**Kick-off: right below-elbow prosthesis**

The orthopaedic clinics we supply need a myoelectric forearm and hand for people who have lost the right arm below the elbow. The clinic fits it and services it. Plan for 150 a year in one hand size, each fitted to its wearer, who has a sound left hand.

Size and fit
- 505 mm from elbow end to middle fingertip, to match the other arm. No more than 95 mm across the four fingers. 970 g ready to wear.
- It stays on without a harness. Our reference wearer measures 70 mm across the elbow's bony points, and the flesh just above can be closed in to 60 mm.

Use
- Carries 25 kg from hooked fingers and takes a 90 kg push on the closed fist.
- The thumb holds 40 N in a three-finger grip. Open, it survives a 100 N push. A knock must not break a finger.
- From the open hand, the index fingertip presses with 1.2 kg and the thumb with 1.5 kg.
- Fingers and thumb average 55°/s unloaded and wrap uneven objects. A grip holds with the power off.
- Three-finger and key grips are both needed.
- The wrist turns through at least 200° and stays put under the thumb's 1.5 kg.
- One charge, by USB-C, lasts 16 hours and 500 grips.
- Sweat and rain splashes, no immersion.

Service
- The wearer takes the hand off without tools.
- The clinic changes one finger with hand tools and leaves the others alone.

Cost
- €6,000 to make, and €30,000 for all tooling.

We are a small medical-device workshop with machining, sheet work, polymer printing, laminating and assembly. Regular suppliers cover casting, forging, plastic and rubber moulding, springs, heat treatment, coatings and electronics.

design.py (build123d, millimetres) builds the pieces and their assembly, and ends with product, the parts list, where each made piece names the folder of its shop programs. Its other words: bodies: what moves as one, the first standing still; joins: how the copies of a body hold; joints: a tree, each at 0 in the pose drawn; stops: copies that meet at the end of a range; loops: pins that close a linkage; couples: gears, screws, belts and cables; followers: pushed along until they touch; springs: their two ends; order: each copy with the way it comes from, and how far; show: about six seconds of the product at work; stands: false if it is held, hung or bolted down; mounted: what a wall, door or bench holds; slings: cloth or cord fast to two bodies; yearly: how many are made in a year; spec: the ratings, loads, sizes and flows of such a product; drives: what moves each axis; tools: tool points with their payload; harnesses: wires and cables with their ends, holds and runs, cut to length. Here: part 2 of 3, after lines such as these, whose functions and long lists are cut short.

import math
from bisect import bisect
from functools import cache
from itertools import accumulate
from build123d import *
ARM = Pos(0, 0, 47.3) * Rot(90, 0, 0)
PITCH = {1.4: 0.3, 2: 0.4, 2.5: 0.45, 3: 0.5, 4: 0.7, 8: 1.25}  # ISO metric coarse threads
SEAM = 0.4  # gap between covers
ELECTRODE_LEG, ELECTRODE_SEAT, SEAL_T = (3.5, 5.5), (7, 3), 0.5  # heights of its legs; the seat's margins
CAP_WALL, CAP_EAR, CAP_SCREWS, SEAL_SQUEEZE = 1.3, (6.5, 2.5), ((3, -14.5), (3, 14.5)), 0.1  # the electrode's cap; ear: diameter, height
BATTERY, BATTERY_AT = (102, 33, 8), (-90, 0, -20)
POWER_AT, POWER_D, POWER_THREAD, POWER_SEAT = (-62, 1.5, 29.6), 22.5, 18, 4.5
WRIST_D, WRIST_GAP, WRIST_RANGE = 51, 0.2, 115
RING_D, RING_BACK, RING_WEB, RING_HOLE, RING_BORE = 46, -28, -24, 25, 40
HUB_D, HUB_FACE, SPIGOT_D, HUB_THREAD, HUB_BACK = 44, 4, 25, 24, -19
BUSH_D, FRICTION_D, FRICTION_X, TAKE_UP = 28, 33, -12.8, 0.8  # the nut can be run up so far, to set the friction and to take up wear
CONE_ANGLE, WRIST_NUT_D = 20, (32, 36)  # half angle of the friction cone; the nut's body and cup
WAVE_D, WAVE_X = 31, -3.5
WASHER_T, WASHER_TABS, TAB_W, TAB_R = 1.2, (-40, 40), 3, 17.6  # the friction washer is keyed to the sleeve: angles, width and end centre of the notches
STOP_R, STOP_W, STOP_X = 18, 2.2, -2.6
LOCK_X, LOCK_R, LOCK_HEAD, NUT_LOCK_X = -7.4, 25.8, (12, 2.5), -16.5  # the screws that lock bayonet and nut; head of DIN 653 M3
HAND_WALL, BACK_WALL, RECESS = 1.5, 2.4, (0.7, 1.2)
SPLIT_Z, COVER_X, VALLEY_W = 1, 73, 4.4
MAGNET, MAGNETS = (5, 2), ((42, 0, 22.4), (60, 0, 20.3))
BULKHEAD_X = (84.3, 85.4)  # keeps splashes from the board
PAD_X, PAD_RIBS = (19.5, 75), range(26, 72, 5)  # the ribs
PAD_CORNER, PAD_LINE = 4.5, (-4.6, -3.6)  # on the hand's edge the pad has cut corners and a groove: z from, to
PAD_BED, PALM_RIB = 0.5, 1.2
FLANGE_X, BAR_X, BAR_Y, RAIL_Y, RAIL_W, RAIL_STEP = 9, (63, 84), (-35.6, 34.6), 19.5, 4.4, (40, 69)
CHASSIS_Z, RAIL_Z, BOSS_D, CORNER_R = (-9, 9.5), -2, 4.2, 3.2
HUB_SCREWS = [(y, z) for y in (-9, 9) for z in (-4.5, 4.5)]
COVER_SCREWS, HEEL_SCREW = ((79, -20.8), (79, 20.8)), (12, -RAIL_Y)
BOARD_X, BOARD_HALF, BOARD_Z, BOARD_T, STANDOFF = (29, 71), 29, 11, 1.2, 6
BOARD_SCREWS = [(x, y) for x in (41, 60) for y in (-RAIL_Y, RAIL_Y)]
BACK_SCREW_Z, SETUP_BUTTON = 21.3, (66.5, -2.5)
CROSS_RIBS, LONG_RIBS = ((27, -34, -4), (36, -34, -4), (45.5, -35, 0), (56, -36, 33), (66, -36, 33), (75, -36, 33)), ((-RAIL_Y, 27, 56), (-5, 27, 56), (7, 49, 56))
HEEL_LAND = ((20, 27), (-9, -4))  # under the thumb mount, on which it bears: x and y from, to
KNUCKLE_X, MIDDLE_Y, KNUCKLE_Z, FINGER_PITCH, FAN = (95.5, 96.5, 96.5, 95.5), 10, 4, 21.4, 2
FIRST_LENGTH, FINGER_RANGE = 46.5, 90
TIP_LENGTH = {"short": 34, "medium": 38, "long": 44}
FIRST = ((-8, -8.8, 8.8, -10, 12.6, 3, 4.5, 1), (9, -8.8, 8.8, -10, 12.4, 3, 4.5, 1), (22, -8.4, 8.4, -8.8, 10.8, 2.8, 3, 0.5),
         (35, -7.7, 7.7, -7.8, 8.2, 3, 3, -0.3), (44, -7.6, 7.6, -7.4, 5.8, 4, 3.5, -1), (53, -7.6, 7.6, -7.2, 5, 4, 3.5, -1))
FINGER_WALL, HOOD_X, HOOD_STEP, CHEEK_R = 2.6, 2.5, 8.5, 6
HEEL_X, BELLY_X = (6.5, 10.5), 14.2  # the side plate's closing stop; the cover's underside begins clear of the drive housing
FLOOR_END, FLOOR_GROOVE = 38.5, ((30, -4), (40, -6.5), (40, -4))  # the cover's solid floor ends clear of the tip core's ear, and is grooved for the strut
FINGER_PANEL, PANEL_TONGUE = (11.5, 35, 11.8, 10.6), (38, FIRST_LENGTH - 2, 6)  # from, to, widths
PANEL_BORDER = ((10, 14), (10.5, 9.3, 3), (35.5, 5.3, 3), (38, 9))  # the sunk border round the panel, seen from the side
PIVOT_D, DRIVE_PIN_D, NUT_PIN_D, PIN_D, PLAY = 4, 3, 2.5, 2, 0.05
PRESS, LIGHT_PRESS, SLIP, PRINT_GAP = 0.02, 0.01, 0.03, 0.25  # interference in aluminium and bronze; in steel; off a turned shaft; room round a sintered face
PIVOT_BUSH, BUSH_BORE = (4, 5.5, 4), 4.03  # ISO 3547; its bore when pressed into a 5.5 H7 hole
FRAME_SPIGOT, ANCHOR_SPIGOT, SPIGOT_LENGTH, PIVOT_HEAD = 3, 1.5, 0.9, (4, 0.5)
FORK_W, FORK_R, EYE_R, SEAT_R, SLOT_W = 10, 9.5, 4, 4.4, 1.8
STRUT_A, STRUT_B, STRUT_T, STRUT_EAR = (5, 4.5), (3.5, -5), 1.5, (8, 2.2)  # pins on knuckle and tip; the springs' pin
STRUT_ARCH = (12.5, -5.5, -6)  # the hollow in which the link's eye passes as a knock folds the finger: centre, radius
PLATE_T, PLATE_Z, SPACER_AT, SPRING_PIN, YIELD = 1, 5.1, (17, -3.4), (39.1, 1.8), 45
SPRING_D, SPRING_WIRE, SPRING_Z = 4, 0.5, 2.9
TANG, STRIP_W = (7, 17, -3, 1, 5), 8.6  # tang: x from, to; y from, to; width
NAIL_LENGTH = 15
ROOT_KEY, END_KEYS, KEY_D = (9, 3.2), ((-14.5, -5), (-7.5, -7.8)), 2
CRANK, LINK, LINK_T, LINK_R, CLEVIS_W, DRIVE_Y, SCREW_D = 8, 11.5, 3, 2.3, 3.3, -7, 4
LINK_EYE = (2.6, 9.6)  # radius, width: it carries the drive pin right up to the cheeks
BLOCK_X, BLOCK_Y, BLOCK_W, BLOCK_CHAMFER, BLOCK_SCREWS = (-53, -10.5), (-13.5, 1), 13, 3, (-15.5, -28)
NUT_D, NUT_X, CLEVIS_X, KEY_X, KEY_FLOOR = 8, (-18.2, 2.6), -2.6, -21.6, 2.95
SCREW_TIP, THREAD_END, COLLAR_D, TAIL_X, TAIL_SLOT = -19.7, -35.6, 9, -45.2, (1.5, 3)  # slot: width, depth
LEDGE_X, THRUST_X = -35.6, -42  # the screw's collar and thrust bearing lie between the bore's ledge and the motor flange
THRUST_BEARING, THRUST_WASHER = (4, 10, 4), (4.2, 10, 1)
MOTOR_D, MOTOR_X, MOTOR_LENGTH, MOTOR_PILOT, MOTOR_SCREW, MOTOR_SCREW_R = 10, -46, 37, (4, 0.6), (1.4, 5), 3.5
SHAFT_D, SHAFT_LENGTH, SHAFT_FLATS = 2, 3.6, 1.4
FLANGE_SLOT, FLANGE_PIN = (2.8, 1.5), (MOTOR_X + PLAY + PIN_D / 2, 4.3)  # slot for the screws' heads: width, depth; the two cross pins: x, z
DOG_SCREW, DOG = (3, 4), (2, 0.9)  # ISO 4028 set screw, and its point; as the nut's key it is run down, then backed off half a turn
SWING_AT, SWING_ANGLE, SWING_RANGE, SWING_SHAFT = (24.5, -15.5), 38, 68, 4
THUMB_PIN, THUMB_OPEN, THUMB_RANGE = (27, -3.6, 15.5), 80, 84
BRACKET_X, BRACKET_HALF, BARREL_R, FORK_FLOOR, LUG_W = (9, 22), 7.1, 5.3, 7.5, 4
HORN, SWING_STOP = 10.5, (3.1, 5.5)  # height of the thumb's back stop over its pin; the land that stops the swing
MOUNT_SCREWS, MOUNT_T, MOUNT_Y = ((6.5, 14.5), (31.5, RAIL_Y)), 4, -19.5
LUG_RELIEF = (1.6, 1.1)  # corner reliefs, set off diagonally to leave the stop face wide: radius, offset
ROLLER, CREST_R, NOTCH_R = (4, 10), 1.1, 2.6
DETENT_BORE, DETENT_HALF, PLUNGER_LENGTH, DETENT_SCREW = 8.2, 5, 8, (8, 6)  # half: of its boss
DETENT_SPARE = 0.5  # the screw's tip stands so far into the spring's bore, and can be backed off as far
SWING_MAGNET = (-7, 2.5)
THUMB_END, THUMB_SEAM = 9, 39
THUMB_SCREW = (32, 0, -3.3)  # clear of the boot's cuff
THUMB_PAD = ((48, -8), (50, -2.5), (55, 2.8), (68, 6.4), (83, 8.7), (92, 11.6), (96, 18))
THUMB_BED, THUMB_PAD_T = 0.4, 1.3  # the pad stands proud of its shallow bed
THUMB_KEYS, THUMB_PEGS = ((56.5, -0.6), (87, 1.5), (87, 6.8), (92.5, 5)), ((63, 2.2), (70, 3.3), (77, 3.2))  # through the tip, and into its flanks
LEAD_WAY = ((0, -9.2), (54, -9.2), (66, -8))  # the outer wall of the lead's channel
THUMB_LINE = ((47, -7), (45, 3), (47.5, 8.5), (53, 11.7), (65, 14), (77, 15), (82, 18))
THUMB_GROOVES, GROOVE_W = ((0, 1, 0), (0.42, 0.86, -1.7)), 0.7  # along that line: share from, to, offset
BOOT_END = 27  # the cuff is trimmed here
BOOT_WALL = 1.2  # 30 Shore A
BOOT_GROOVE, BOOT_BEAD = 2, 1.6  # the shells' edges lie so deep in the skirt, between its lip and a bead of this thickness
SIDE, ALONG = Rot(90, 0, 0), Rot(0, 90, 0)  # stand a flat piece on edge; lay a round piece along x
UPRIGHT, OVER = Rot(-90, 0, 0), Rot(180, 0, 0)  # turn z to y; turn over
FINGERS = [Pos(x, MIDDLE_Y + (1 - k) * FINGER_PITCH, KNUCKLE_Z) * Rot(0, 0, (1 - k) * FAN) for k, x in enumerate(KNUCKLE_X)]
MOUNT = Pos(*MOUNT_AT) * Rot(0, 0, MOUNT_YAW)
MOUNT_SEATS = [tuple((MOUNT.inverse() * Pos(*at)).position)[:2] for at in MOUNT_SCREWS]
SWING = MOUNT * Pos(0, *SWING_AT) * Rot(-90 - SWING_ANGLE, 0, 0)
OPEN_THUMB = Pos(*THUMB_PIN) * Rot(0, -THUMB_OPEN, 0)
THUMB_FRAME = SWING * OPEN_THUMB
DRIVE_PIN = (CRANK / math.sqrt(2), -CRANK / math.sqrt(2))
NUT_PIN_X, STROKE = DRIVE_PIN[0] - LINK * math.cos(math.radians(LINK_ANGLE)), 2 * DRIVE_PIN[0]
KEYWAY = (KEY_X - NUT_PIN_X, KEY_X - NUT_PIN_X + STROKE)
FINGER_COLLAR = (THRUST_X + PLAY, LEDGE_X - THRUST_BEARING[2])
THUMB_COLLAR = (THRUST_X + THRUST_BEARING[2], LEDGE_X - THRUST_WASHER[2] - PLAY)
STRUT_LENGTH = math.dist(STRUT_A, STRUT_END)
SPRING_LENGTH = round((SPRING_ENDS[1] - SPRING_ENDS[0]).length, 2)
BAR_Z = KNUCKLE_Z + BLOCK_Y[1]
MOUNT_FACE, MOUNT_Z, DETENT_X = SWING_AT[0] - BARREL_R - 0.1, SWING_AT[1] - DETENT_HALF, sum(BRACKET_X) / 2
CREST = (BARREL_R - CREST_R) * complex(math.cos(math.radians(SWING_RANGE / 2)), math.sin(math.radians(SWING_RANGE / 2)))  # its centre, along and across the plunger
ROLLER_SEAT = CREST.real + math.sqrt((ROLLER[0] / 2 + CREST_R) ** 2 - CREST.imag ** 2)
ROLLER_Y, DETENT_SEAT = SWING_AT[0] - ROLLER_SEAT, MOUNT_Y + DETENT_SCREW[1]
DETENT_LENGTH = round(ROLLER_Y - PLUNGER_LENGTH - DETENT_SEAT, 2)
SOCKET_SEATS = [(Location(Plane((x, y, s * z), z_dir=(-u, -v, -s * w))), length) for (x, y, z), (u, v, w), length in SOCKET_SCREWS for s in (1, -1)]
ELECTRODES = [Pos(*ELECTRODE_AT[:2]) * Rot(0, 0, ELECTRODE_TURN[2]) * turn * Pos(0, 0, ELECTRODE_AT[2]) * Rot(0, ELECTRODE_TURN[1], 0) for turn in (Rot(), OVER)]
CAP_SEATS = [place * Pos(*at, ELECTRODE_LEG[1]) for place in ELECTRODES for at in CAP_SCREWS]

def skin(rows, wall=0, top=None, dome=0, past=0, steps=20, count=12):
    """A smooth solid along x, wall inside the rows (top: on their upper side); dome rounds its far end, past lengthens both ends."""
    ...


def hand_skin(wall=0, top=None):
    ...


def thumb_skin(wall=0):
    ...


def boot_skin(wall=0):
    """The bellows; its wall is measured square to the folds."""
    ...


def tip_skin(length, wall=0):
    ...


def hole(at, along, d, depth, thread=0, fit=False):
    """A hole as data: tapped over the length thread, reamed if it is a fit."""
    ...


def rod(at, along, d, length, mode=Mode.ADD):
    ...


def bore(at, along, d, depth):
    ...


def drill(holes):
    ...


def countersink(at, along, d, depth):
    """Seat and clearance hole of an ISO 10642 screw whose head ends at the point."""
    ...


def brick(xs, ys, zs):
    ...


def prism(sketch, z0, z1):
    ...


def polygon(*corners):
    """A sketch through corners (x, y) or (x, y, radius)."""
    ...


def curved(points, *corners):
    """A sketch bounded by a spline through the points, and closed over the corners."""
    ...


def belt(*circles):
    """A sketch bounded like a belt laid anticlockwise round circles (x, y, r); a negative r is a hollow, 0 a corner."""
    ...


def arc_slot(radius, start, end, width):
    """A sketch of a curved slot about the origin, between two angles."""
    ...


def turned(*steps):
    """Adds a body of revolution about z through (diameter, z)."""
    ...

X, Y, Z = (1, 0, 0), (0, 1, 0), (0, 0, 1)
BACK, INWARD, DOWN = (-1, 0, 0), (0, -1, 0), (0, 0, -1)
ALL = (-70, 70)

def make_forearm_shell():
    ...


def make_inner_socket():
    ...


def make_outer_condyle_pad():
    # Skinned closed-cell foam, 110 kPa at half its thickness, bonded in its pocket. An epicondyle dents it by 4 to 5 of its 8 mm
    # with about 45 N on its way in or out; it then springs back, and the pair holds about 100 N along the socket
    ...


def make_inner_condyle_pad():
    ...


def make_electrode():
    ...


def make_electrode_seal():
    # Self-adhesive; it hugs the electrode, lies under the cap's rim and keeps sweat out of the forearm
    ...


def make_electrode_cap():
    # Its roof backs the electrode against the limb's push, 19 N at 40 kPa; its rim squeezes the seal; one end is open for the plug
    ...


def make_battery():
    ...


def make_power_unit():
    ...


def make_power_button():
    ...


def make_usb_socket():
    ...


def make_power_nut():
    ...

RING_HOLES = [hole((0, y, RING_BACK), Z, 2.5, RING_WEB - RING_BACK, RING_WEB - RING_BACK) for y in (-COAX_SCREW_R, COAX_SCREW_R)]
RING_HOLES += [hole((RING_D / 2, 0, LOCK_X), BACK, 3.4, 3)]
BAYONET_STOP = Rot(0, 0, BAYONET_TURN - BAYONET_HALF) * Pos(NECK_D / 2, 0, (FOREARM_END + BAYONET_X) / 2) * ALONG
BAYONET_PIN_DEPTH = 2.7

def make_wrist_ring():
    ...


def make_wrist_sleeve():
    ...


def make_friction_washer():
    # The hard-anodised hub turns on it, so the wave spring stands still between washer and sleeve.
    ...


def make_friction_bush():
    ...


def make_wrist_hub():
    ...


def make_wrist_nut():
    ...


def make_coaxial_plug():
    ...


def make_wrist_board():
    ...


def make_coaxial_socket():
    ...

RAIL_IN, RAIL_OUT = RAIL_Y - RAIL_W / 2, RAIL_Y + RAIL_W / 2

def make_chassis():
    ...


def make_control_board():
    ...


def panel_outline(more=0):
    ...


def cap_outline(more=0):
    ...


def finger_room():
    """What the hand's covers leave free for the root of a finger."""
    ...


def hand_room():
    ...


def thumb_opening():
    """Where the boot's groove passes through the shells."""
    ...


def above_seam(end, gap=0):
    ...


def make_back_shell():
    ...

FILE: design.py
def make_back_panel():
    with BuildPart() as panel:
        add(hand_skin(-0.4))
        add(prism(panel_outline(), 5, 35), mode=Mode.INTERSECT)
        with BuildPart(mode=Mode.SUBTRACT):
            add(hand_skin(RECESS[0] - 0.1, RECESS[1] - 0.1))
            for at in MAGNETS:
                bore(at, Z, MAGNET[0] + 2.4, 10)
        for at in MAGNETS:
            bore(at, Z, MAGNET[0] + PRINT_GAP, MAGNET[1])
    return panel.part


def make_wrist_cap():
    with BuildPart() as cap:
        add(hand_skin(-0.4))
        add(prism(cap_outline(), 5, 35), mode=Mode.INTERSECT)
        add(hand_skin(RECESS[0] - 0.05, RECESS[1] - 0.05), mode=Mode.SUBTRACT)
    return cap.part


def make_knuckle_cover():
    with BuildPart() as cover:
        add(hand_skin())
        add(brick((COVER_X + 0.05, 100), ALL, (SPLIT_Z, 40)), mode=Mode.INTERSECT)
        with BuildPart(mode=Mode.SUBTRACT):
            add(hand_skin(HAND_WALL))
            for x, y in COVER_SCREWS:
                bore((x, y, CHASSIS_Z[1]), Z, 7, 15)
        for finger in FINGERS:
            add(finger * finger_room(), mode=Mode.SUBTRACT)
        with BuildPart():  # bulkhead
            add(hand_skin(HAND_WALL / 2) & brick(BULKHEAD_X, ALL, (SPLIT_Z, 40)))
            for finger in FINGERS:
                add(finger * SIDE * block_section(-16, 0, PRINT_GAP), mode=Mode.SUBTRACT)
        for x, y in COVER_SCREWS:
            bore((x, y, CHASSIS_Z[1]), Z, 3, 5.5)
    return cover.part


def pad_zone(more=0):
    x0, x1, top = PAD_X[0] - more, PAD_X[1] + more, SPLIT_Z - 0.2 + 2 * more
    plan = polygon((x0, -50), (x1, -50), (x1, 31 + more, 5), (52 - more, 31 + more, 5), (52 - more, 6 + more, 10), (36 - more, -5 + more, 10), (x0, -5 + more, 5))
    edge = polygon((x0 + PAD_CORNER, top), (x0 + PAD_CORNER - 40, top - 40), (x1 - PAD_CORNER + 40, top - 40), (x1 - PAD_CORNER, top))
    return prism(plan, *ALL) & (SIDE * prism(edge, *ALL))


PALM_POSTS = [*((x, y, BAR_Z, 2) for x, y in COVER_SCREWS), (*HEEL_SCREW, CHASSIS_Z[0], 5)]  # x, y, top, floor under the screw's head


def palm_ribs():
    half, housings = PALM_RIB / 2, KNUCKLE_Z + BLOCK_Y[0]
    with BuildPart() as ribs:
        add([brick((x - half, x + half), ys, (-40, housings)) for x, *ys in CROSS_RIBS])
        add([brick(xs, (y - half, y + half), (-40, housings)) for y, *xs in LONG_RIBS])
        add(brick((LONG_RIBS[0][1], RAIL_STEP[0]), (-RAIL_Y - half, -RAIL_Y + half), (housings, CHASSIS_Z[0])))
        add(brick(*HEEL_LAND, (-40, MOUNT_Z)))
    return ribs.part


def make_palm_shell():
    with BuildPart() as shell:
        add(hand_skin())
        add(brick((-1, 100), ALL, (-40, SPLIT_Z)) - above_seam(101, 0.1), mode=Mode.INTERSECT)
        with BuildPart(mode=Mode.SUBTRACT):
            add(hand_room())
            add(pad_zone(1) - hand_skin(HAND_WALL + PAD_BED, BACK_WALL + PAD_BED), mode=Mode.SUBTRACT)  # the wall keeps its thickness under the pad's bed
            add(palm_ribs(), mode=Mode.SUBTRACT)
            add(ALONG * tube(HUB_D, WRIST_D + 4, PALM_RIB), mode=Mode.SUBTRACT)  # a rim seats on the hub, and backs the strip beside the thumb
            for x, y, top, _ in PALM_POSTS:
                bore((x, y, top), DOWN, 6.2, 40)
            add(brick((BAR_X[1] - 0.8, 100), (-30, 30), ALL), mode=Mode.SUBTRACT)  # wall between the knuckles
        for x, y in COVER_SCREWS:
            rod((x, y, BAR_Z), DOWN, 6.2, BAR_Z)
        for finger in FINGERS:
            add(finger * finger_room(), mode=Mode.SUBTRACT)
            add(finger * SIDE * block_section(-16, 0, 0.3), mode=Mode.SUBTRACT)
        add(thumb_opening(), mode=Mode.SUBTRACT)
        add(pad_zone(0.2) - hand_skin(PAD_BED), mode=Mode.SUBTRACT)
        for x, y, top, floor in PALM_POSTS:
            bore((x, y, top), DOWN, 2.3, floor)
            bore((x, y, top - floor), DOWN, 4.2, 30)
    return shell.part


def palm_pad_body():
    with BuildPart() as body:
        add(hand_skin(-1))
        add(pad_zone(), mode=Mode.INTERSECT)
        with BuildPart(mode=Mode.SUBTRACT):
            add([brick((x - 0.6, x + 0.6), (-32, 40), (-40, -5)) for x in PAD_RIBS])
            add(brick((0, 100), (-50, -32), PAD_LINE))
            add(hand_skin(-0.5), mode=Mode.SUBTRACT)
    return body.part


def make_palm_pad():
    with BuildPart() as pad:
        add(palm_pad_body())
        add(hand_skin(PAD_BED), mode=Mode.SUBTRACT)
    return pad.part


# ---------------------------------------------------------------- drive
KNUCKLE_HOLES, THUMB_HOLES = ([hole((KEY_X, BLOCK_Y[1], 0), INWARD, 3, 4.5, 4.5), *(hole((x, BLOCK_Y[1], 0), INWARD, 2.5, 4.5, 4.5) for x in screws)]
                              for screws in (BLOCK_SCREWS, [-THUMB_SCREW[0]]))
FLANGE_PIN_HOLES = [hole((FLANGE_PIN[0], BLOCK_Y[1], s * FLANGE_PIN[1]), INWARD, PIN_D - PRESS, BLOCK_Y[1] - BLOCK_Y[0], fit=True) for s in (1, -1)]
BLOCK_BORES = ((NUT_D, BLOCK_X[1] + 2.6), (MOTOR_D, LEDGE_X))  # diameter, where it ends


def block_section(x0, x1, more=0):
    """The drive housing's section from x0 to x1."""
    w, low, top, c = BLOCK_W / 2 + more, BLOCK_Y[0] - more, BLOCK_Y[1] + more, BLOCK_CHAMFER
    return ALONG * prism(polygon((-w, top), (-w, low + c), (c - w, low), (w - c, low), (w, low + c), (w, top)), x0, x1)


def drive_housing(outline, wide):
    """Adds the block for motor, thrust bearing and nut: the outline at the fork's width, and its wide part."""
    add(prism(outline, -FORK_W / 2, FORK_W / 2))
    add(prism(wide, -BLOCK_W / 2, BLOCK_W / 2))
    below = brick((BLOCK_X[0] - 1, 0), (BLOCK_Y[0] - 1, DRIVE_Y), ALL)
    add(below - block_section(BLOCK_X[0] - 2, 1), mode=Mode.SUBTRACT)
    for d, end in BLOCK_BORES:
        bore((end, DRIVE_Y, 0), BACK, d, 50)
    add(Solid.make_cone(MOTOR_D / 2 + 0.3, 0, MOTOR_D / 2 + 0.3, Plane((BLOCK_X[0], DRIVE_Y, 0), z_dir=X)), mode=Mode.SUBTRACT)
    bore((0, 0, -FORK_W), Z, PIVOT_BUSH[1], 2 * FORK_W)
    drill(FLANGE_PIN_HOLES)


def housing_outline(*head):
    (x0, x1), (y0, y1) = BLOCK_X, BLOCK_Y
    return belt((x0, y1, 0), (x0, y0, 0), (x1, y0, 0), (x1 + 2.2, -4.9, -2.2), (-4.6, -4.9, -2.2), (0, 0, SEAT_R), *head)


def knuckle_outline():
    return housing_outline((5.2, 3.6, 3.4), (0, 1.2, FORK_R - 1.2), (-10.4, BLOCK_Y[1] + 2.2, -2.2))


def knuckle_shoulder():
    """The wide part: its nose stops the side plates when the finger is straight."""
    return polygon((BLOCK_X[0], BLOCK_Y[1]), (BLOCK_X[0], BLOCK_Y[0]), (BLOCK_X[1], BLOCK_Y[0]), (BLOCK_X[1], -2.4, 2.2), (-7, -0.2), (-7, BLOCK_Y[1]))


FORK_SLOT_X = -1
KNUCKLE_PIN_HOLES, CORE_PIN_HOLES = ([hole((*at, FORK_W / 2), DOWN, PIN_D - PRESS, FORK_W, fit=True)] for at in (STRUT_A, STRUT_B))


def make_knuckle():
    with BuildPart() as knuckle:
        drive_housing(knuckle_outline(), knuckle_shoulder())
        add(brick((FORK_SLOT_X, 20), ALL, (-SLOT_W / 2, SLOT_W / 2)), mode=Mode.SUBTRACT)
        drill(KNUCKLE_HOLES + KNUCKLE_PIN_HOLES)
    return knuckle.part


MOTOR_HOLES = [hole((0, s * MOTOR_SCREW_R, 0), DOWN, MOTOR_SCREW[0], 3.5, 3.2) for s in (1, -1)]


def make_gearmotor():
    pilot, high = MOTOR_PILOT
    with BuildPart() as motor:
        turned((SHAFT_D + PLAY, high), (pilot, high), (pilot, 0), (MOTOR_D - 0.6, 0), (MOTOR_D, -0.3), (MOTOR_D, -12.8), (MOTOR_D - 0.5, -13), (MOTOR_D, -13.2),
               (MOTOR_D, 3 - MOTOR_LENGTH), (MOTOR_D - 0.4, 3 - MOTOR_LENGTH), (MOTOR_D - 0.4, -MOTOR_LENGTH), (0, -MOTOR_LENGTH), (0, -4), (SHAFT_D + PLAY, -4))
        drill(MOTOR_HOLES)
    return motor.part


def make_motor_shaft():
    with BuildPart() as shaft:
        rod((0, 0, -4), Z, SHAFT_D, 4 + SHAFT_LENGTH)
        for ys in ((SHAFT_FLATS / 2, 2), (-2, -SHAFT_FLATS / 2)):
            add(brick(ALL, ys, (MOTOR_PILOT[1], 5)), mode=Mode.SUBTRACT)
    return shaft.part


def lead_screw(collar):
    """Its solid collar takes the thrust both ways. Its tail runs in the motor flange, and takes only torque from the shaft's flats."""
    (back, front), (wide, deep), tail = collar, TAIL_SLOT, MOTOR_PILOT[0] - SLIP
    with BuildPart() as screw:
        turned((0, TAIL_X), (tail - 0.6, TAIL_X), (tail, TAIL_X + 0.3), (tail, back), (COLLAR_D, back), (COLLAR_D, front), (SCREW_D, front),
               (SCREW_D, SCREW_TIP - 0.4), (SCREW_D - 0.8, SCREW_TIP), (0, SCREW_TIP))
        add(brick(ALL, (-wide / 2, wide / 2), (TAIL_X, TAIL_X + deep)), mode=Mode.SUBTRACT)
    return screw.part


def make_lead_screw():
    return lead_screw(FINGER_COLLAR)


def make_thumb_lead_screw():
    return lead_screw(THUMB_COLLAR)


FLANGE_T, FLANGE_NECK = THRUST_X - MOTOR_X, (FLANGE_PIN[1] - PIN_D / 2 - PLAY, PIN_D + PLAY)  # neck between the cross pins: half width, length
FLANGE_HOLES = [hole(h["at"], Z, MOTOR_SCREW[0] + 0.1, FLANGE_T) for h in MOTOR_HOLES]


def make_motor_flange():
    # Screwed to the gearhead's face. Two pins across the housing lie on its flats and behind its disc, and take torque and thrust.
    d, pilot, (half, long), (wide, deep) = MOTOR_D - SLIP, MOTOR_PILOT[0], FLANGE_NECK, FLANGE_SLOT
    with BuildPart() as flange:
        turned((pilot, 0), (d, 0), (d, FLANGE_T - 0.3), (d - 0.6, FLANGE_T), (pilot, FLANGE_T))
        for xs in ((half, d), (-d, -half)):
            add(brick(xs, ALL, (0, long)), mode=Mode.SUBTRACT)
        add(brick((-wide / 2, wide / 2), ALL, (FLANGE_T - deep, FLANGE_T)), mode=Mode.SUBTRACT)
        drill(FLANGE_HOLES)
    return flange.part


NUT_HOLES = [hole((NUT_D / 2, 0, 0), BACK, NUT_PIN_D - PRESS, NUT_D, fit=True)]
NUT_THREAD_END = CLEVIS_X + 0.5


def make_drive_nut():
    d, (back, nose) = NUT_D - PLAY, NUT_X
    core = SCREW_D - PITCH[SCREW_D]
    with BuildPart() as nut:
        turned((SCREW_D, back), (d - 0.6, back), (d, back + 0.3), (d, nose - 0.5), (d - 1, nose), (core, nose), (core, NUT_THREAD_END), (SCREW_D, NUT_THREAD_END))
        add(brick((-CLEVIS_W / 2, CLEVIS_W / 2), ALL, (CLEVIS_X, 5)), mode=Mode.SUBTRACT)
        with BuildSketch(Plane.ZX.offset(KEY_FLOOR)):
            with Locations((sum(KEYWAY) / 2, 0)):
                SlotCenterToCenter(STROKE, DOG[0] + PLAY)
        extrude(amount=2, mode=Mode.SUBTRACT)
        drill(NUT_HOLES)
    return nut.part


LINK_HOLES = [hole((x, 0, wide / 2), DOWN, d, wide, fit=True) for x, d, wide in ((0, NUT_PIN_D + PLAY, LINK_T), (LINK, DRIVE_PIN_D - PRESS, LINK_EYE[1]))]


def link_outline():
    return belt((0, 0, LINK_R), (LINK / 2 - 0.3, -9.7, -8), (LINK, 0, LINK_EYE[0]), (LINK / 2 - 0.3, 9.7, -8))


def make_drive_link():
    r, wide = LINK_EYE
    with BuildPart() as link:
        add(prism(link_outline(), -LINK_T / 2, LINK_T / 2))
        rod((LINK, 0, -wide / 2), Z, 2 * r, wide)
        drill(LINK_HOLES)
    return link.part


# ---------------------------------------------------------------- fingers
PIVOTS = ((0, 0), (FIRST_LENGTH, 0))
FRAME_PINS = (*PIVOTS, SPACER_AT)
PLATE_HOLES = [hole((*at, PLATE_T), DOWN, d, PLATE_T, fit=fit) for at, d, fit in
               (*((at, FRAME_SPIGOT, True) for at in FRAME_PINS), (SPRING_PIN, ANCHOR_SPIGOT, False))]
YIELD_W = DRIVE_PIN_D + 0.3
PLATE_BACK = ((FIRST_LENGTH, 0, 3.2), (7, 2, 5))  # the two rounds of its upper edge, which carries the cover


def plate_outline():
    """The drive pin pulls on the lower end of the curved slot; a knock folds the finger along it. Tail and heel stop on the knuckle, straight and shut."""
    spare = math.degrees((YIELD_W - DRIVE_PIN_D - PLAY) / 2 / CRANK)
    with BuildSketch() as sketch:
        add(belt((-8.6, BLOCK_Y[1], 0), (-5.1, BLOCK_Y[1] - 1, -1), (0, 0, EYE_R), *((x, BLOCK_X[1] + 1, 1) for x in HEEL_X),
                 (BELLY_X - 0.4, -8.8, -2), *PLATE_BACK, (-7.6, 2.6, 1)))
        add(arc_slot(CRANK, spare - 45, spare - 45 + YIELD, YIELD_W), mode=Mode.SUBTRACT)
    return sketch.sketch


def make_side_plate():
    with BuildPart() as plate:
        add(prism(plate_outline(), 0, PLATE_T))
        drill(PLATE_HOLES)
    return plate.part


STRUT_HOLES = [*(hole((x, 0, STRUT_T), DOWN, PIN_D + PLAY, STRUT_T, fit=True) for x in (0, STRUT_LENGTH)), hole((*STRUT_EAR, STRUT_T), DOWN, PIN_D - LIGHT_PRESS, STRUT_T, fit=True)]


def strut_outline():
    end, (x, y) = STRUT_LENGTH, STRUT_EAR
    return belt((0, 0, 2.1), STRUT_ARCH, (end - 4.5, -5.4, -4), (end, 0, 2.1), (end - 3.2, 5.4, -4), (x, y, 2.1), (x - 4.1, 3.2, -1.8))


def make_strut():
    with BuildPart() as strut:
        add(prism(strut_outline(), 0, STRUT_T))
        drill(STRUT_HOLES)
    return strut.part


PIN_END = PLATE_Z + SPIGOT_LENGTH
FRAME_PIN_HOLES = [hole((0, 0, s * PIN_END), (0, 0, -s), 2, PIN_END, 4.8) for s in (1, -1)]


def shouldered(d, spigot):
    """Adds a pin whose shoulders space the side plates, and whose spigots locate them."""
    half = ((d, PLATE_Z), (spigot, PLATE_Z), (spigot, PIN_END - 0.1), (spigot - 0.2, PIN_END), (0, PIN_END))
    turned(*((across, -z) for across, z in half[::-1]), *half)


def make_frame_pin():
    with BuildPart() as pin:
        shouldered(PIVOT_D - SLIP, FRAME_SPIGOT - SLIP)
        drill(FRAME_PIN_HOLES)
    return pin.part


def make_anchor_pin():
    with BuildPart() as pin:
        shouldered(PIN_D, ANCHOR_SPIGOT - PLAY)
    return pin.part


def make_return_spring():
    with BuildPart() as spring:
        add(tube(SPRING_D - 2 * SPRING_WIRE, SPRING_D, SPRING_LENGTH))
    return spring.part


def finger_panel_outline(more=0):
    """Rounded at the knuckle; it necks in, and runs on to the middle joint as a tongue."""
    (x0, x1, root, end), (neck, tip, tongue) = FINGER_PANEL, PANEL_TONGUE
    half = ((x0 - more, root / 2 + more, 4 + more), (x1 + more / 2, end / 2 + more, 3 + more), (neck + more / 2, tongue / 2 + more, 2), (tip + more, tongue / 2 + more))
    return polygon(*((x, -y, *r) for x, y, *r in half), *half[::-1])


COVER_SCREW_Z, DRIVE_PIN_LENGTH = 8, 14


@cache
def finger_cover():
    """Both halves of a first segment's cover."""
    inside, end = PLATE_Z + PLATE_T, FIRST_LENGTH
    flank = belt((HOOD_X, 15, 0), (HOOD_X - 0.5, CHEEK_R + 0.3, -0.5), (0, 0, CHEEK_R), (*DRIVE_PIN, 3.3), (BELLY_X, -8.4, 0), (BELLY_X, -12, 0), (end - 15, -12, 0),
                 (end - 5.5, -4.4, 0), (end, 0, 4.4), (end - 2, 4.4, 0), (end - 2, 15, 0))
    with BuildPart() as cover:
        add(skin(FIRST))
        add(SIDE * prism(flank, *ALL), mode=Mode.INTERSECT)
        ledge = FORK_W / 2 + PRINT_GAP  # the roof stands on the side plates' upper edges, and hands them a push on the fist
        add(skin(FIRST, 1, FINGER_WALL, past=1) & (brick((FLOOR_END, ALL[1]), (-inside, inside), (-20, 0)) + brick(ALL, (-ledge, ledge), (0, 20))), mode=Mode.SUBTRACT)
        plates = belt((-7.6, 2.6, 1 + PLAY), (0, -3, 5.4), *((x, y, r + PLAY) for x, y, r in PLATE_BACK))
        add(SIDE * prism(plates, -inside, inside), mode=Mode.SUBTRACT)  # the floor reaches up to their lower edges, and hands them the grip
        add(SIDE * prism(polygon(*FLOOR_GROOVE), -SLOT_W / 2 - PRINT_GAP, SLOT_W / 2 + PRINT_GAP), mode=Mode.SUBTRACT)
        add(brick((0, BELLY_X), (-inside, inside), (-20, 0)), mode=Mode.SUBTRACT)
        for x, d, half in ((0, 2 * FORK_R + 1, ledge), (0, 2 * CHEEK_R + SEAM, inside), (end, 9.8, inside)):
            bore((x, -half, 0), Y, d, 2 * half)
        with BuildPart(mode=Mode.SUBTRACT):  # the panel's bed and border, the step behind it and the seam along the hood
            add(prism(finger_panel_outline(SEAM), 2, 20))
            add(SIDE * prism(polygon(*PANEL_BORDER), *ALL))
            add(brick((HOOD_STEP, HOOD_STEP + 0.5), ALL, (3, 20)))
            add(brick((0, HOOD_STEP), (-0.25, 0.25), (3, 20)))
            add(skin(FIRST, 0.5, past=1), mode=Mode.SUBTRACT)
        heads, pin = inside + PIVOT_HEAD[1] + 0.1, DRIVE_PIN_LENGTH / 2 + PRINT_GAP
        for x, z in PIVOTS:
            bore((x, -heads, z), Y, PIVOT_HEAD[0] + PRINT_GAP, 2 * heads)
        add(SIDE * prism(arc_slot(CRANK, -45, YIELD - 42, DRIVE_PIN_D + 2 * PRINT_GAP), -pin, pin), mode=Mode.SUBTRACT)
        for side in (1, -1):
            countersink((SPACER_AT[0], side * COVER_SCREW_Z, SPACER_AT[1]), (0, -side, 0), 2, 3)
    return cover.part


def make_inner_finger_cover():
    with BuildPart() as cover:
        add(finger_cover())
        split(bisect_by=Plane.ZX.offset(PRINT_GAP / 2), keep=Keep.TOP)
    return cover.part


def make_outer_finger_cover():
    with BuildPart() as cover:
        mirror(make_inner_finger_cover(), Plane.ZX)
    return cover.part


def make_finger_panel():
    with BuildPart() as panel:
        add(skin(FIRST, -0.45))
        add(prism(finger_panel_outline(), 2, 20), mode=Mode.INTERSECT)
        add(skin(FIRST, 0.45, past=1), mode=Mode.SUBTRACT)
    return panel.part


CORE_SLOT_SLOPE = -0.1  # floor of the strut's slot


def core_outline():
    x0, x1, y0, y1, _ = TANG
    return belt((0, 0, EYE_R), (*STRUT_B, 2.3), (x0 + 1.2, y0 - 2.1, -2.1), (x1 - 1, y0 + 1, 1), (x1 - 1, y1 - 1, 1), (x0 - 0.8, y1 + 2.1, -2.1))


def make_tip_core():
    with BuildPart() as core:
        add(prism(core_outline(), -FORK_W / 2, FORK_W / 2))
        for zs in ((TANG[4] / 2, 10), (-10, -TANG[4] / 2)):
            add(brick((TANG[0] - 1, 30), ALL, zs), mode=Mode.SUBTRACT)
        add(prism(polygon((-10, -10 * CORE_SLOT_SLOPE), (-10, -10), (30, -10), (30, 30 * CORE_SLOT_SLOPE)), -SLOT_W / 2, SLOT_W / 2), mode=Mode.SUBTRACT)
        Hole(PIVOT_BUSH[1] / 2)
        drill(CORE_PIN_HOLES)
    return core.part


def tip_spine(length):
    """The hard part of a tip: a bare strip along its back that spreads into the nail, and a nose inside the pad."""
    x0, nail = TANG[0] - 0.8, length - NAIL_LENGTH
    flank = polygon((1.2, 10), (1.2, 4.2), (3, 3.2), (x0, 2), (x0, -3.2), (x0 + 2.4, -5), (nail - 3, -6), (length - 5, -11, 1.5), (length - 4, -5.8), (length - 4, 10))
    cap = polygon((nail - 2, 9), (nail + 0.5, -3.5, 2), (length + 2, -9.5), (length + 2, 9))
    with BuildPart() as spine:
        add(SIDE * prism(flank, -STRIP_W / 2, STRIP_W / 2))
        add(SIDE * prism(cap, -10, 10))
        for x, z in (ROOT_KEY, *((length + x, z) for x, z in END_KEYS)):
            bore((x, -10, z), Y, KEY_D, 20)
    return spine.part


def tip_shell(length):
    _, x1, y0, y1, wide = TANG
    with BuildPart() as shell:
        add(tip_skin(length, -0.3))
        add(tip_spine(length), mode=Mode.INTERSECT)
        end, low, top, half = x1 + 0.5, y0 - PRINT_GAP, y1 + PRINT_GAP, wide / 2 + PRINT_GAP
        pocket = polygon((4, top), (4, y0 - 3), (6.4, y0 - 3), (8.6, low), (end, low), (end, top))
        add(SIDE * prism(pocket, -half, half), mode=Mode.SUBTRACT)
    return shell.part


def pad_body(length):
    with BuildPart() as body:
        add(tip_skin(length))
        add(SIDE * prism(polygon((7, 10), (7, -3), (15, -11), (15, -20), (60, -20), (60, 10)), *ALL), mode=Mode.INTERSECT)
    return body.part


def tip_pad(length):
    with BuildPart() as pad:
        add(pad_body(length))
        add(tip_spine(length), mode=Mode.SUBTRACT)
    return pad.part


def make_short_tip():
    return tip_shell(TIP_LENGTH["short"])


def make_medium_tip():
    return tip_shell(TIP_LENGTH["medium"])


def make_long_tip():
    return tip_shell(TIP_LENGTH["long"])


def make_short_pad():
    return tip_pad(TIP_LENGTH["short"])


def make_medium_pad():
    return tip_pad(TIP_LENGTH["medium"])


def make_long_pad():
    return tip_pad(TIP_LENGTH["long"])


# ---------------------------------------------------------------- thumb
LUGS = ((BRACKET_X[0] - 0.1 - LUG_W, BRACKET_X[0] - 0.1), (BRACKET_X[1] + 0.1, BRACKET_X[1] + 0.1 + LUG_W))
LUG_Y, DETENT_BOSS, MOUNT_POCKET = (SWING_AT[0] - LUG_W, SWING_AT[0] + LUG_W), (DETENT_X - DETENT_HALF, DETENT_X + DETENT_HALF), 6
MOUNT_HOLES = [hole((x, y, CHASSIS_Z[0] - MOUNT_T), Z, 2.7, MOUNT_T) for x, y in MOUNT_SEATS]
SHAFT_HOLES = [hole((LUGS[0][0], *SWING_AT), X, SWING_SHAFT - PRESS, LUGS[1][1] - LUGS[0][0], fit=True)]
DETENT_HOLES = [hole((DETENT_X, MOUNT_FACE, SWING_AT[1]), INWARD, DETENT_BORE, MOUNT_FACE - DETENT_SEAT + DETENT_SPARE, fit=True)]
ADJUSTER_HOLES = [hole((DETENT_X, MOUNT_Y, SWING_AT[1]), Y, DETENT_SCREW[0], 11, DETENT_SEAT + 2 - MOUNT_Y)]
ROLLER_SLOT = (ROLLER[1] + 2.8, ROLLER[0] + 0.2, 4.2)  # length, width, depth: it keeps the roller parallel to the swing axis

def mount_outline():
    (a, b), (c, d), (e, f), (x, y) = *LUGS, DETENT_BOSS, MOUNT_SEATS[1]
    low, high = (tuple((MOUNT.inverse() * Pos(HUB_FACE + 0.2, side)).position)[:2] for side in (7, RAIL_IN - 2))  # along the hub's face
    with BuildSketch() as sketch:
        add(polygon((*low, 2), (e, low[1], 2), (e, MOUNT_Y, 1), (f, MOUNT_Y, 1), (f, 12, 2), (x + 3.2, y - 3, 2), (x + 3.2, y + 3, 2), (d, y + 3, 1.6), (d, LUG_Y[1]),
                    (c, LUG_Y[1]), (c, MOUNT_FACE), (b, MOUNT_FACE), (b, LUG_Y[1]), (a, LUG_Y[1]), (a, high[1] + 5, 2), high))
        r, off = LUG_RELIEF
        with Locations((b + off, MOUNT_FACE + off), (c - off, MOUNT_FACE + off)):
            Circle(r, mode=Mode.SUBTRACT)
    return sketch.sketch


def make_thumb_mount():
    seat = CHASSIS_Z[0] - MOUNT_T
    with BuildPart() as mount:
        add(prism(mount_outline(), MOUNT_Z, CHASSIS_Z[0]))
        add(brick((LUGS[1][1], 50), ALL, (MOUNT_Z, seat)), mode=Mode.SUBTRACT)
        bore((*MOUNT_SEATS[0], seat), DOWN, MOUNT_POCKET, 10)
        with BuildSketch(Plane.XZ.offset(-MOUNT_FACE)):
            with Locations((DETENT_X, SWING_AT[1])):
                RectangleRounded(*ROLLER_SLOT[:2], ROLLER[0] / 2)
        extrude(amount=ROLLER_SLOT[2], mode=Mode.SUBTRACT)
        drill(MOUNT_HOLES + SHAFT_HOLES + DETENT_HOLES + ADJUSTER_HOLES)
    return mount.part


def toward_mount(swing):
    """Where the mount's face lies, seen from the swing bracket."""
    return Vector(0, math.sin(math.radians(SWING_ANGLE + swing)), -math.cos(math.radians(SWING_ANGLE + swing)))


ANCHOR_PIN = (OPEN_THUMB * Pos(DRIVE_PIN[0], 0, -DRIVE_PIN[1])).position
BRACKET_Y = (THUMB_PIN[1] - BRACKET_HALF, THUMB_PIN[1] + BRACKET_HALF)
BRACKET_PIN_HOLES = [hole((x, BRACKET_Y[0], z), Y, d, 2 * BRACKET_HALF, fit=True) for x, z, d in
                     ((THUMB_PIN[0], THUMB_PIN[2], PIVOT_D - PRESS - LIGHT_PRESS), (ANCHOR_PIN.X, ANCHOR_PIN.Z, DRIVE_PIN_D + PLAY))]
BRACKET_END_HOLES = [hole((BRACKET_X[1], 0, 0), BACK, SWING_SHAFT + PLAY, BRACKET_X[1] - BRACKET_X[0], fit=True), hole((BRACKET_X[1], *SWING_MAGNET), BACK, 3.1, 2)]
# The rounds at both ends of the face on which the open thumb's housing stops: x, z, radius
BACK_STOP = [(p.X, p.Z, r) for z, r in ((-DRIVE_PIN[1], 3), (HORN, 1)) for p in [(OPEN_THUMB * Pos(-BLOCK_X[1] - r, 0, z)).position]]
BRACKET_TOP = math.ceil(BACK_STOP[1][1]) + 2


def cam_half(swing, side):
    """From the crest to the stop at one end of the swing, as y + iz: centres of crest and notch, and both ends of the stop's land."""
    out, crest = toward_mount(swing), complex(CREST.real, side * CREST.imag)
    normal = (ROLLER_SEAT - crest) / abs(ROLLER_SEAT - crest)  # the seated roller bears on the flank, and holds the bracket against its stop
    notch = crest + normal * complex(CREST_R + NOTCH_R, -0.1 * side)
    return [p * complex(out.Y, out.Z) for p in (crest, notch, *(complex(BARREL_R + 0.1, -side * off) for off in SWING_STOP))]


def bracket_outline():
    """Seen along the swing axis: the detent's cam between two lands that stop on the mount, and the thumb's fork."""
    (y0, y1), top, far = BRACKET_Y, BRACKET_TOP, toward_mount(SWING_RANGE)
    (crest, notch, land, heel), (_, far_notch, far_land, _) = cam_half(0, 1), cam_half(SWING_RANGE, -1)
    cam = [(p.real, p.imag, r) for p, r in ((heel, 0), (land, 0), (notch, -NOTCH_R), (crest, CREST_R), (far_notch, -NOTCH_R), (far_land, 0))]
    a, b = THUMB_PIN[1] - PLATE_Z, THUMB_PIN[1] + PLATE_Z
    return belt(*cam, (y1, (BARREL_R + 0.1 - y1 * far.Y) / far.Z, 0), (y1, top, 0), (b, top, 0), (b - 2.6, FORK_FLOOR + 2.6, -2.6),
                (a + 2.6, FORK_FLOOR + 2.6, -2.6), (a, top, 0), (y0, top, 0), (y0 + 3, 3, 3))


def bracket_flank(foot=0):
    """Seen along the pins; foot: stock behind it."""
    x0, x1 = BRACKET_X
    heel = [(x0, FORK_FLOOR, 0), *[(x0 - foot, 0, 0)] * bool(foot)]
    return belt((x0 - foot, -10, 0), (x1, -10, 0), (x1 + 3.2, 5.8, -3.2), (THUMB_PIN[0], THUMB_PIN[2], EYE_R), *BACK_STOP, *heel)


def make_swing_bracket():
    with BuildPart() as bracket:
        add(Plane.YZ * prism(bracket_outline(), *ALL))
        add(SIDE * prism(bracket_flank(), *ALL), mode=Mode.INTERSECT)
        drill(BRACKET_PIN_HOLES + BRACKET_END_HOLES)
    return bracket.part


def plunger_blank(spare=0):
    d = DETENT_BORE - PLAY
    with BuildPart() as blank:
        turned((0, -PLUNGER_LENGTH), (d - 0.6, -PLUNGER_LENGTH), (d, 0.3 - PLUNGER_LENGTH), (d, spare), (0, spare))
    return blank.part


def make_detent_plunger():
    with BuildPart() as plunger:
        add(plunger_blank())
        bore((-DETENT_BORE, 0, PLAY / 2), X, ROLLER[0] + PLAY, 2 * DETENT_BORE)
    return plunger.part


DETENT_SPRING = (8, 1.6)  # outside, wire


def make_detent_spring():
    with BuildPart() as spring:
        add(tube(DETENT_SPRING[0] - 2 * DETENT_SPRING[1], DETENT_SPRING[0], DETENT_LENGTH))
    return spring.part


NUT_PIN_WAY = [hole((NUT_PIN_X - STROKE, DRIVE_Y, BLOCK_W / 2), DOWN, NUT_PIN_D + 0.5, BLOCK_W)]  # for the punch and the anvil that press the nut's pin


def thumb_body_outline():
    return housing_outline((BLOCK_X[1] + 1, BLOCK_Y[1] + 3, -3))


def thumb_body_shoulder():
    (x0, x1), (y0, y1) = BLOCK_X, BLOCK_Y
    return polygon((x0, y1), (x0, y0), (x1, y0), (x1, y1))


def make_thumb_body():
    with BuildPart() as body:
        drive_housing(thumb_body_outline(), thumb_body_shoulder())
        drill(THUMB_HOLES + NUT_PIN_WAY)
    return body.part


def thumb_room():
    """The room for the drive housing, the motor and its lead."""
    end = MOTOR_LENGTH - MOTOR_X + 0.6
    with BuildPart() as room:
        add(Pos(0, 0, PRINT_GAP) * UPRIGHT * block_section(0, 0.5 - BLOCK_X[0], PRINT_GAP))  # tight on the side that the screw and the grip load
        rod((0, 0, -DRIVE_Y), X, MOTOR_D + 1, end)
        add(prism(polygon((0, 0), *LEAD_WAY, (end, LEAD_WAY[-1][1]), (end, 0)), -DRIVE_Y - 1.6, 3 - DRIVE_Y))
    return room.part


LEAD_GRIP = (14, -BLOCK_W / 2 - 1.1, -DRIVE_Y)


def make_thumb_cover():
    with BuildPart() as cover:
        add(thumb_skin())
        add(brick((0, THUMB_SEAM), ALL, ALL), mode=Mode.INTERSECT)
        add(brick((THUMB_SEAM - 0.6, 60), ALL, ALL) - thumb_skin(0.5), mode=Mode.SUBTRACT)
        add(thumb_room(), mode=Mode.SUBTRACT)
        with BuildPart():  # a rib pinches the lead against the housing
            add(Pos(*LEAD_GRIP) * brick((-1.5, 1.5), (-2, 1), (-3, 3)))
            add(Pos(*LEAD_GRIP) * brick(ALL, (0, 2), (-1, 1)), mode=Mode.SUBTRACT)
            bore(Vector(LEAD_GRIP) - (2, 0, 0), X, 2, 4)
        countersink(THUMB_SCREW, Z, 2.5, 5)
    return cover.part


@cache
def thumb_pad_zone():
    return SIDE * prism(curved(THUMB_PAD, (110, THUMB_PAD[-1][1]), (110, THUMB_PAD[0][1])), *ALL)


def thumb_core():
    """What lies under the pad, with the holes that key it."""
    with BuildPart() as core:
        add(thumb_skin(THUMB_BED))
        for x, z in THUMB_KEYS:
            bore((x, -12, z), Y, KEY_D, 24)
        for x, z in THUMB_PEGS:
            floor = math.sqrt((MOTOR_D / 2 + 1.5) ** 2 - (DRIVE_Y + z + KEY_D / 2) ** 2)
            for side in (1, -1):
                bore((x, side * floor, z), (0, side, 0), KEY_D, 8)
    return core.part


def make_thumb_tip():
    with BuildPart() as tip:
        add(thumb_skin())
        add(brick((THUMB_SEAM, 110), ALL, ALL), mode=Mode.INTERSECT)
        add(thumb_pad_zone() - thumb_core(), mode=Mode.SUBTRACT)
        with BuildPart(mode=Mode.SUBTRACT):  # the groove round each flank, doubled along the back
            line = Edge.make_spline([Vector(p) for p in THUMB_LINE])
            with BuildSketch(Plane.XZ):
                for start, end, off in THUMB_GROOVES:
                    shares = [start + (end - start) * k / 12 for k in range(13)]
                    with BuildLine():
                        near = Spline(*[line @ s - (line % s).cross(Vector(Z)) * off for s in shares])
                        far = Spline(*[line @ s - (line % s).cross(Vector(Z)) * (off + GROOVE_W) for s in shares])
                        Line(near @ 0, far @ 0)
                        Line(near @ 1, far @ 1)
                    make_face()
            extrude(amount=20, both=True)
            add(thumb_skin(0.5), mode=Mode.SUBTRACT)
        add(thumb_room(), mode=Mode.SUBTRACT)
    return tip.part


def make_thumb_pad():
    with BuildPart() as pad:
        add(thumb_skin(THUMB_BED - THUMB_PAD_T))
        add(thumb_pad_zone(), mode=Mode.INTERSECT)
        add(thumb_core(), mode=Mode.SUBTRACT)
    return pad.part


@cache
def boot_levels():
    """The hand's body at the top of the skirt's lip, outside and inside the shells, and under the bead."""
    inside, top = HAND_WALL + 0.1, BACK_WALL + 0.1
    return [THUMB_FRAME.inverse() * body for body in (hand_skin(-BOOT_WALL), hand_skin(), hand_skin(inside, top), hand_skin(inside + BOOT_BEAD, top + BOOT_BEAD))]


def boot_body():
    _, outside, inside, _ = boot_levels()
    return boot_skin() - brick((BOOT_END, 50), ALL, ALL) - (outside - inside - boot_skin(BOOT_GROOVE))


def boot_rooms():
    """What fills the boot: the hand under its bead, the skirt's throat, and the room in bellows and cuff."""
    lip, _, _, bead = boot_levels()
    return bead, boot_skin(BOOT_GROOVE + BOOT_WALL), boot_skin(BOOT_WALL) - lip


def make_thumb_boot():
    # Its cuff is bonded round the thumb cover. Its skirt is a grommet, trapped by the edges of palm shell and back shell without glue.
    # The folds hold 10 mm of spare length; the far end of the swing stretches the wall by a quarter at most.
    with BuildPart() as boot:
        add(boot_body())
        for room in boot_rooms():
            add(room, mode=Mode.SUBTRACT)
    return boot.part


# ---------------------------------------------------------------- standard parts
def tube(inside, outside, length):
    with BuildPart() as part:
        turned((inside, 0), (outside, 0), (outside, length), (inside, length))
    return part.part


def hex_socket(across, top, depth):
    with BuildSketch(Plane.XY.offset(top)) as socket:
        RegularPolygon(across / 2, 6, major_radius=False)
    extrude(socket.sketch, -depth, mode=Mode.SUBTRACT)


def shank(d, length):
    return (d, 0.12 * d - length), (0.76 * d, -length), (0, -length)


def cap_screw(d, length):
    head, key = {1.4: (2.6, 1.3), 2: (3.8, 1.5), 2.5: (4.5, 2), 3: (5.5, 2.5)}[d]
    with BuildPart() as screw:
        turned((0, d), (0.92 * head, d), (head, 0.9 * d), (head, 0), (d, 0), *shank(d, length))
        hex_socket(key, d, 0.55 * d)
    return screw.part


def sunk_screw(d, length):
    with BuildPart() as screw:
        turned((0, 0), (2.24 * d, 0), (d, -0.62 * d), *shank(d, length))
        hex_socket(0.62 * d, 0, 0.44 * d)
    return screw.part


def button_screw(length):
    with BuildPart() as screw:
        turned((0, 2.2), (3.1, 2.2), (5.4, 1.7), (6.9, 0.9), (7.6, 0.3), (7.6, 0), (4, 0), *shank(4, length))
        hex_socket(2.5, 2.2, 1.3)
    return screw.part


def flat_screw(d, length, head, key=0):
    across, high = head
    with BuildPart() as screw:
        turned((0, high), (across - 0.4 * high, high), (across, 0.8 * high), (across, 0), (d, 0), *shank(d, length))
        if key:
            hex_socket(key, high, 1)
    return screw.part


def set_screw(d, length):
    with BuildPart() as screw:
        turned((0, 0), (d, 0), *shank(d, length))
        hex_socket(0.45 * d, 0, 0.39 * length)
    return screw.part


def make_dog_screw():
    (d, length), (point, long) = DOG_SCREW, DOG
    with BuildPart() as screw:
        turned((0, length - long), (d, length - long), (d, 0), (point, 0), (point, -long), (0, -long))
        hex_socket(1.5, length - long, 1.2)
    return screw.part


def insert(d, length):
    with BuildPart() as part:
        turned((d, 0), (d, -length), (d + 1, -length), (d + 1, 0))
    return part.part


PINS = {"Wrist stop pin": (PIN_D, 6), "Bayonet pin": (PIN_D, 4), "Strut pin": (PIN_D, 10), "Flange pin": (PIN_D, 12), "Nut pin": (NUT_PIN_D, 6),
        "Drive pin": (DRIVE_PIN_D, DRIVE_PIN_LENGTH), "Thumb link pin": (DRIVE_PIN_D, 14), "Thumb pin": (PIVOT_D, 14), "Swing shaft": (SWING_SHAFT, 20), "Detent roller": ROLLER}


def dowel(name):
    d, length = PINS[name]
    with BuildPart() as pin:
        Cylinder(d / 2, length)
        chamfer(pin.edges().filter_by(GeomType.CIRCLE), 0.1 * d)
    return pin.part


def magnet(d, high):
    with BuildPart() as disc:
        rod((0, 0, 0), Z, d, high)
        chamfer(disc.edges().filter_by(GeomType.CIRCLE), 0.15)
    return disc.part


def thrust_bearing(inside, outside, high):
    """Shaft washer with the caged balls, from z = 0; and housing washer."""
    race = 0.3 * high
    with BuildPart() as running:
        turned((inside, 0), (outside - 0.2, 0), (outside - 0.2, race), (outside - 1, race), (outside - 1, high - race), (inside + 1, high - race), (inside + 1, race), (inside, race))
    with BuildPart() as standing:
        turned((inside + 0.2, high - race), (outside, high - race), (outside, high), (inside + 0.2, high))
    return running.part, standing.part


def make_standoff():
    with BuildPart() as standoff:
        with BuildSketch():
            RegularPolygon(1.75, 6, major_radius=False)
        extrude(amount=STANDOFF)
        rod((0, 0, 0), DOWN, 2, 5)
        bore((0, 0, STANDOFF), DOWN, 2, 4.5)
    return standoff.part


SENSOR = (3.4, 3, 3)
SENSOR_AT = (LUGS[1][1] - SENSOR[0] / 2, LUG_Y[1] + SENSOR[1] / 2, -11.5)


def make_swing_sensor():
    with BuildPart() as sensor:
        Box(*SENSOR)
    return sensor.part


# ---------------------------------------------------------------- assembly
HANDS = [ARM * finger for finger in FINGERS]
SIDES = [finger * SIDE for finger in HANDS]
TIPS = [finger * Pos(FIRST_LENGTH, 0) for finger in HANDS]
BASE, BRACKET, THUMB_PLACE, WRIST, POWER = ARM * MOUNT, ARM * SWING, ARM * THUMB_FRAME, ARM * ALONG, ARM * Pos(*POWER_AT)
DRIVES = [*SIDES, THUMB_PLACE * Rot(0, 180, 0) * SIDE]
SLIDES = [*SIDES, DRIVES[4] * Pos(-STROKE, 0)]  # a finger's nut pulls it shut, the thumb's nut pushes
SPINDLES = [drive * Pos(0, DRIVE_Y) * ALONG for drive in DRIVES]

if __name__ == "__main__":
    shaft_washer, housing_washer = thrust_bearing(*THRUST_BEARING)
    thrust_seats = [*(spindle * Pos(0, 0, FINGER_COLLAR[1]) for spindle in SPINDLES[:4]), SPINDLES[4] * Pos(0, 0, THUMB_COLLAR[0]) * OVER]
    bush, bush_seats = tube(BUSH_BORE, *PIVOT_BUSH[1:]), [Pos(0, 0, z) for z in (-FORK_W / 2, FORK_W / 2 - PIVOT_BUSH[2])]
    board_top = BOARD_Z + BOARD_T

    def copies(piece, places, within=Pos()):
        return [place * within * piece for place in places]

    assembly = Compound(children=[
        ARM * make_forearm_shell(),  # Forearm shell-1
        ARM * make_inner_socket(),  # Inner socket-1
        *[ARM * seat * button_screw(length) for seat, length in SOCKET_SEATS[:2]],  # Upper socket screw
        *[ARM * seat * button_screw(length) for seat, length in SOCKET_SEATS[2:]],  # Lower socket screw
        *copies(insert(4, 4), [ARM * seat * Pos(0, 0, 4 - length) for seat, length in SOCKET_SEATS]),  # Socket insert
        *copies(make_electrode(), [ARM * place for place in ELECTRODES]),  # Electrode
        *copies(make_electrode_seal(), [ARM * place for place in ELECTRODES], Pos(0, 0, ELECTRODE_LEG[1])),  # Electrode seal
        *copies(make_electrode_cap(), [ARM * place for place in ELECTRODES]),  # Electrode cap
        *copies(insert(2, 4), [ARM * seat for seat in CAP_SEATS]),  # Cap insert
        *copies(sunk_screw(2, 6), [ARM * seat for seat in CAP_SEATS], Pos(0, 0, CAP_EAR[1])),  # Cap screw
        ARM * make_outer_condyle_pad(),  # Outer condyle pad-1
        ARM * make_inner_condyle_pad(),  # Inner condyle pad-1
        ARM * Pos(*BATTERY_AT) * make_battery(),  # Battery-1
        POWER * make_power_unit(),  # Power switch-1
        POWER * make_power_button(),  # Power button-1
        POWER * make_usb_socket(),  # Charging socket-1
        POWER * Pos(0, 0, -POWER_SEAT) * make_power_nut(),  # Switch nut-1
        WRIST * make_wrist_ring(),  # Wrist ring-1
        WRIST * make_coaxial_plug(),  # Coaxial plug-1
        WRIST * Pos(0, 0, RING_BACK) * OVER * make_wrist_board(),  # Wrist board-1
        *copies(sunk_screw(2.5, 6), [WRIST * Pos(*h["at"][:2], RING_WEB + 2.5) for h in RING_HOLES[:2]]),  # Plug screw
        WRIST * make_wrist_sleeve(),  # Wrist sleeve-1
        WRIST * BAYONET_STOP * Pos(0, 0, PINS["Bayonet pin"][1] / 2 - BAYONET_PIN_DEPTH) * dowel("Bayonet pin"),  # Bayonet pin-1
        WRIST * make_friction_bush(),  # Friction bush-1
        WRIST * Pos(0, 0, WAVE_X) * tube(BUSH_D - 1, WAVE_D, WRIST_GAP - WASHER_T - WAVE_X),  # Wave spring-1
        WRIST * Pos(0, 0, WRIST_GAP - WASHER_T) * make_friction_washer(),  # Friction washer-1
        WRIST * make_wrist_hub(),  # Wrist hub-1
        WRIST * make_wrist_nut(),  # Wrist nut-1
        WRIST * Pos(0, WRIST_NUT_D[0] / 2, NUT_LOCK_X) * UPRIGHT * set_screw(3, 4),  # Nut lock screw-1
        ARM * Pos(LOCK_X, 0, -LOCK_R) * OVER * flat_screw(3, 10, LOCK_HEAD),  # Wrist lock screw-1
        WRIST * Pos(-STOP_R, 0, HUB_FACE - 3.2) * dowel("Wrist stop pin"),  # Wrist stop pin-1
        WRIST * make_coaxial_socket(),  # Coaxial socket-1
        ARM * make_chassis(),  # Chassis-1
        *copies(cap_screw(3, 10), [ARM * Pos(FLANGE_X, y, z) * ALONG for y, z in HUB_SCREWS]),  # Chassis screw
        ARM * Pos(0, 0, BOARD_Z) * make_control_board(),  # Control board-1
        *copies(make_standoff(), [ARM * Pos(x, y, board_top) for x, y in BOARD_SCREWS]),  # Board standoff
        ARM * make_back_shell(),  # Back shell-1
        *copies(sunk_screw(2, 6), [ARM * Pos(x, y, BACK_SCREW_Z) for x, y in BOARD_SCREWS]),  # Back screw
        ARM * make_back_panel(),  # Back panel-1
        *copies(magnet(*MAGNET), [ARM * Pos(x, y, z - low) for low in (MAGNET[1], 0) for x, y, z in MAGNETS]),  # Panel magnet
        ARM * make_wrist_cap(),  # Wrist cap-1
        ARM * make_knuckle_cover(),  # Knuckle cover-1
        *copies(insert(2, 4), [ARM * Pos(x, y, CHASSIS_Z[1]) * OVER for x, y in COVER_SCREWS]),  # Cover insert
        ARM * make_palm_shell(),  # Palm shell-1
        *copies(cap_screw(2, 10), [ARM * Pos(x, y, top - floor) * OVER for x, y, top, floor in PALM_POSTS]),  # Palm screw
        ARM * make_palm_pad(),  # Palm pad-1
        *copies(make_knuckle(), SIDES),  # Knuckle
        DRIVES[4] * make_thumb_body(),  # Thumb body-1
        *copies(make_gearmotor(), SPINDLES, Pos(0, 0, MOTOR_X)),  # Gearmotor
        *copies(make_motor_shaft(), SPINDLES, Pos(0, 0, MOTOR_X)),  # Motor shaft
        *copies(make_motor_flange(), SPINDLES, Pos(0, 0, MOTOR_X)),  # Motor flange
        *copies(cap_screw(*MOTOR_SCREW), [spindle * Pos(*h["at"]) for spindle in SPINDLES for h in MOTOR_HOLES], Pos(0, 0, THRUST_X - FLANGE_SLOT[1])),  # Motor screw
        *copies(dowel("Flange pin"), [drive * Pos(*h["at"]) for drive in DRIVES for h in FLANGE_PIN_HOLES], SIDE * Pos(0, 0, PINS["Flange pin"][1] / 2)),  # Flange pin
        *copies(make_lead_screw(), SPINDLES[:4]),  # Lead screw
        SPINDLES[4] * make_thumb_lead_screw(),  # Thumb lead screw-1
        *copies(shaft_washer, thrust_seats),  # Thrust bearing inner ring
        *copies(housing_washer, thrust_seats),  # Thrust bearing outer ring
        SPINDLES[4] * Pos(0, 0, LEDGE_X - THRUST_WASHER[2]) * tube(*THRUST_WASHER),  # Thrust washer-1
        *copies(make_drive_nut(), SLIDES, Pos(NUT_PIN_X, DRIVE_Y) * ALONG),  # Drive nut
        *copies(make_dog_screw(), DRIVES, Pos(KEY_X, DRIVE_Y + NUT_D / 2 + 0.1) * UPRIGHT),  # Key screw
        *copies(dowel("Nut pin"), SLIDES, Pos(NUT_PIN_X, DRIVE_Y)),  # Nut pin
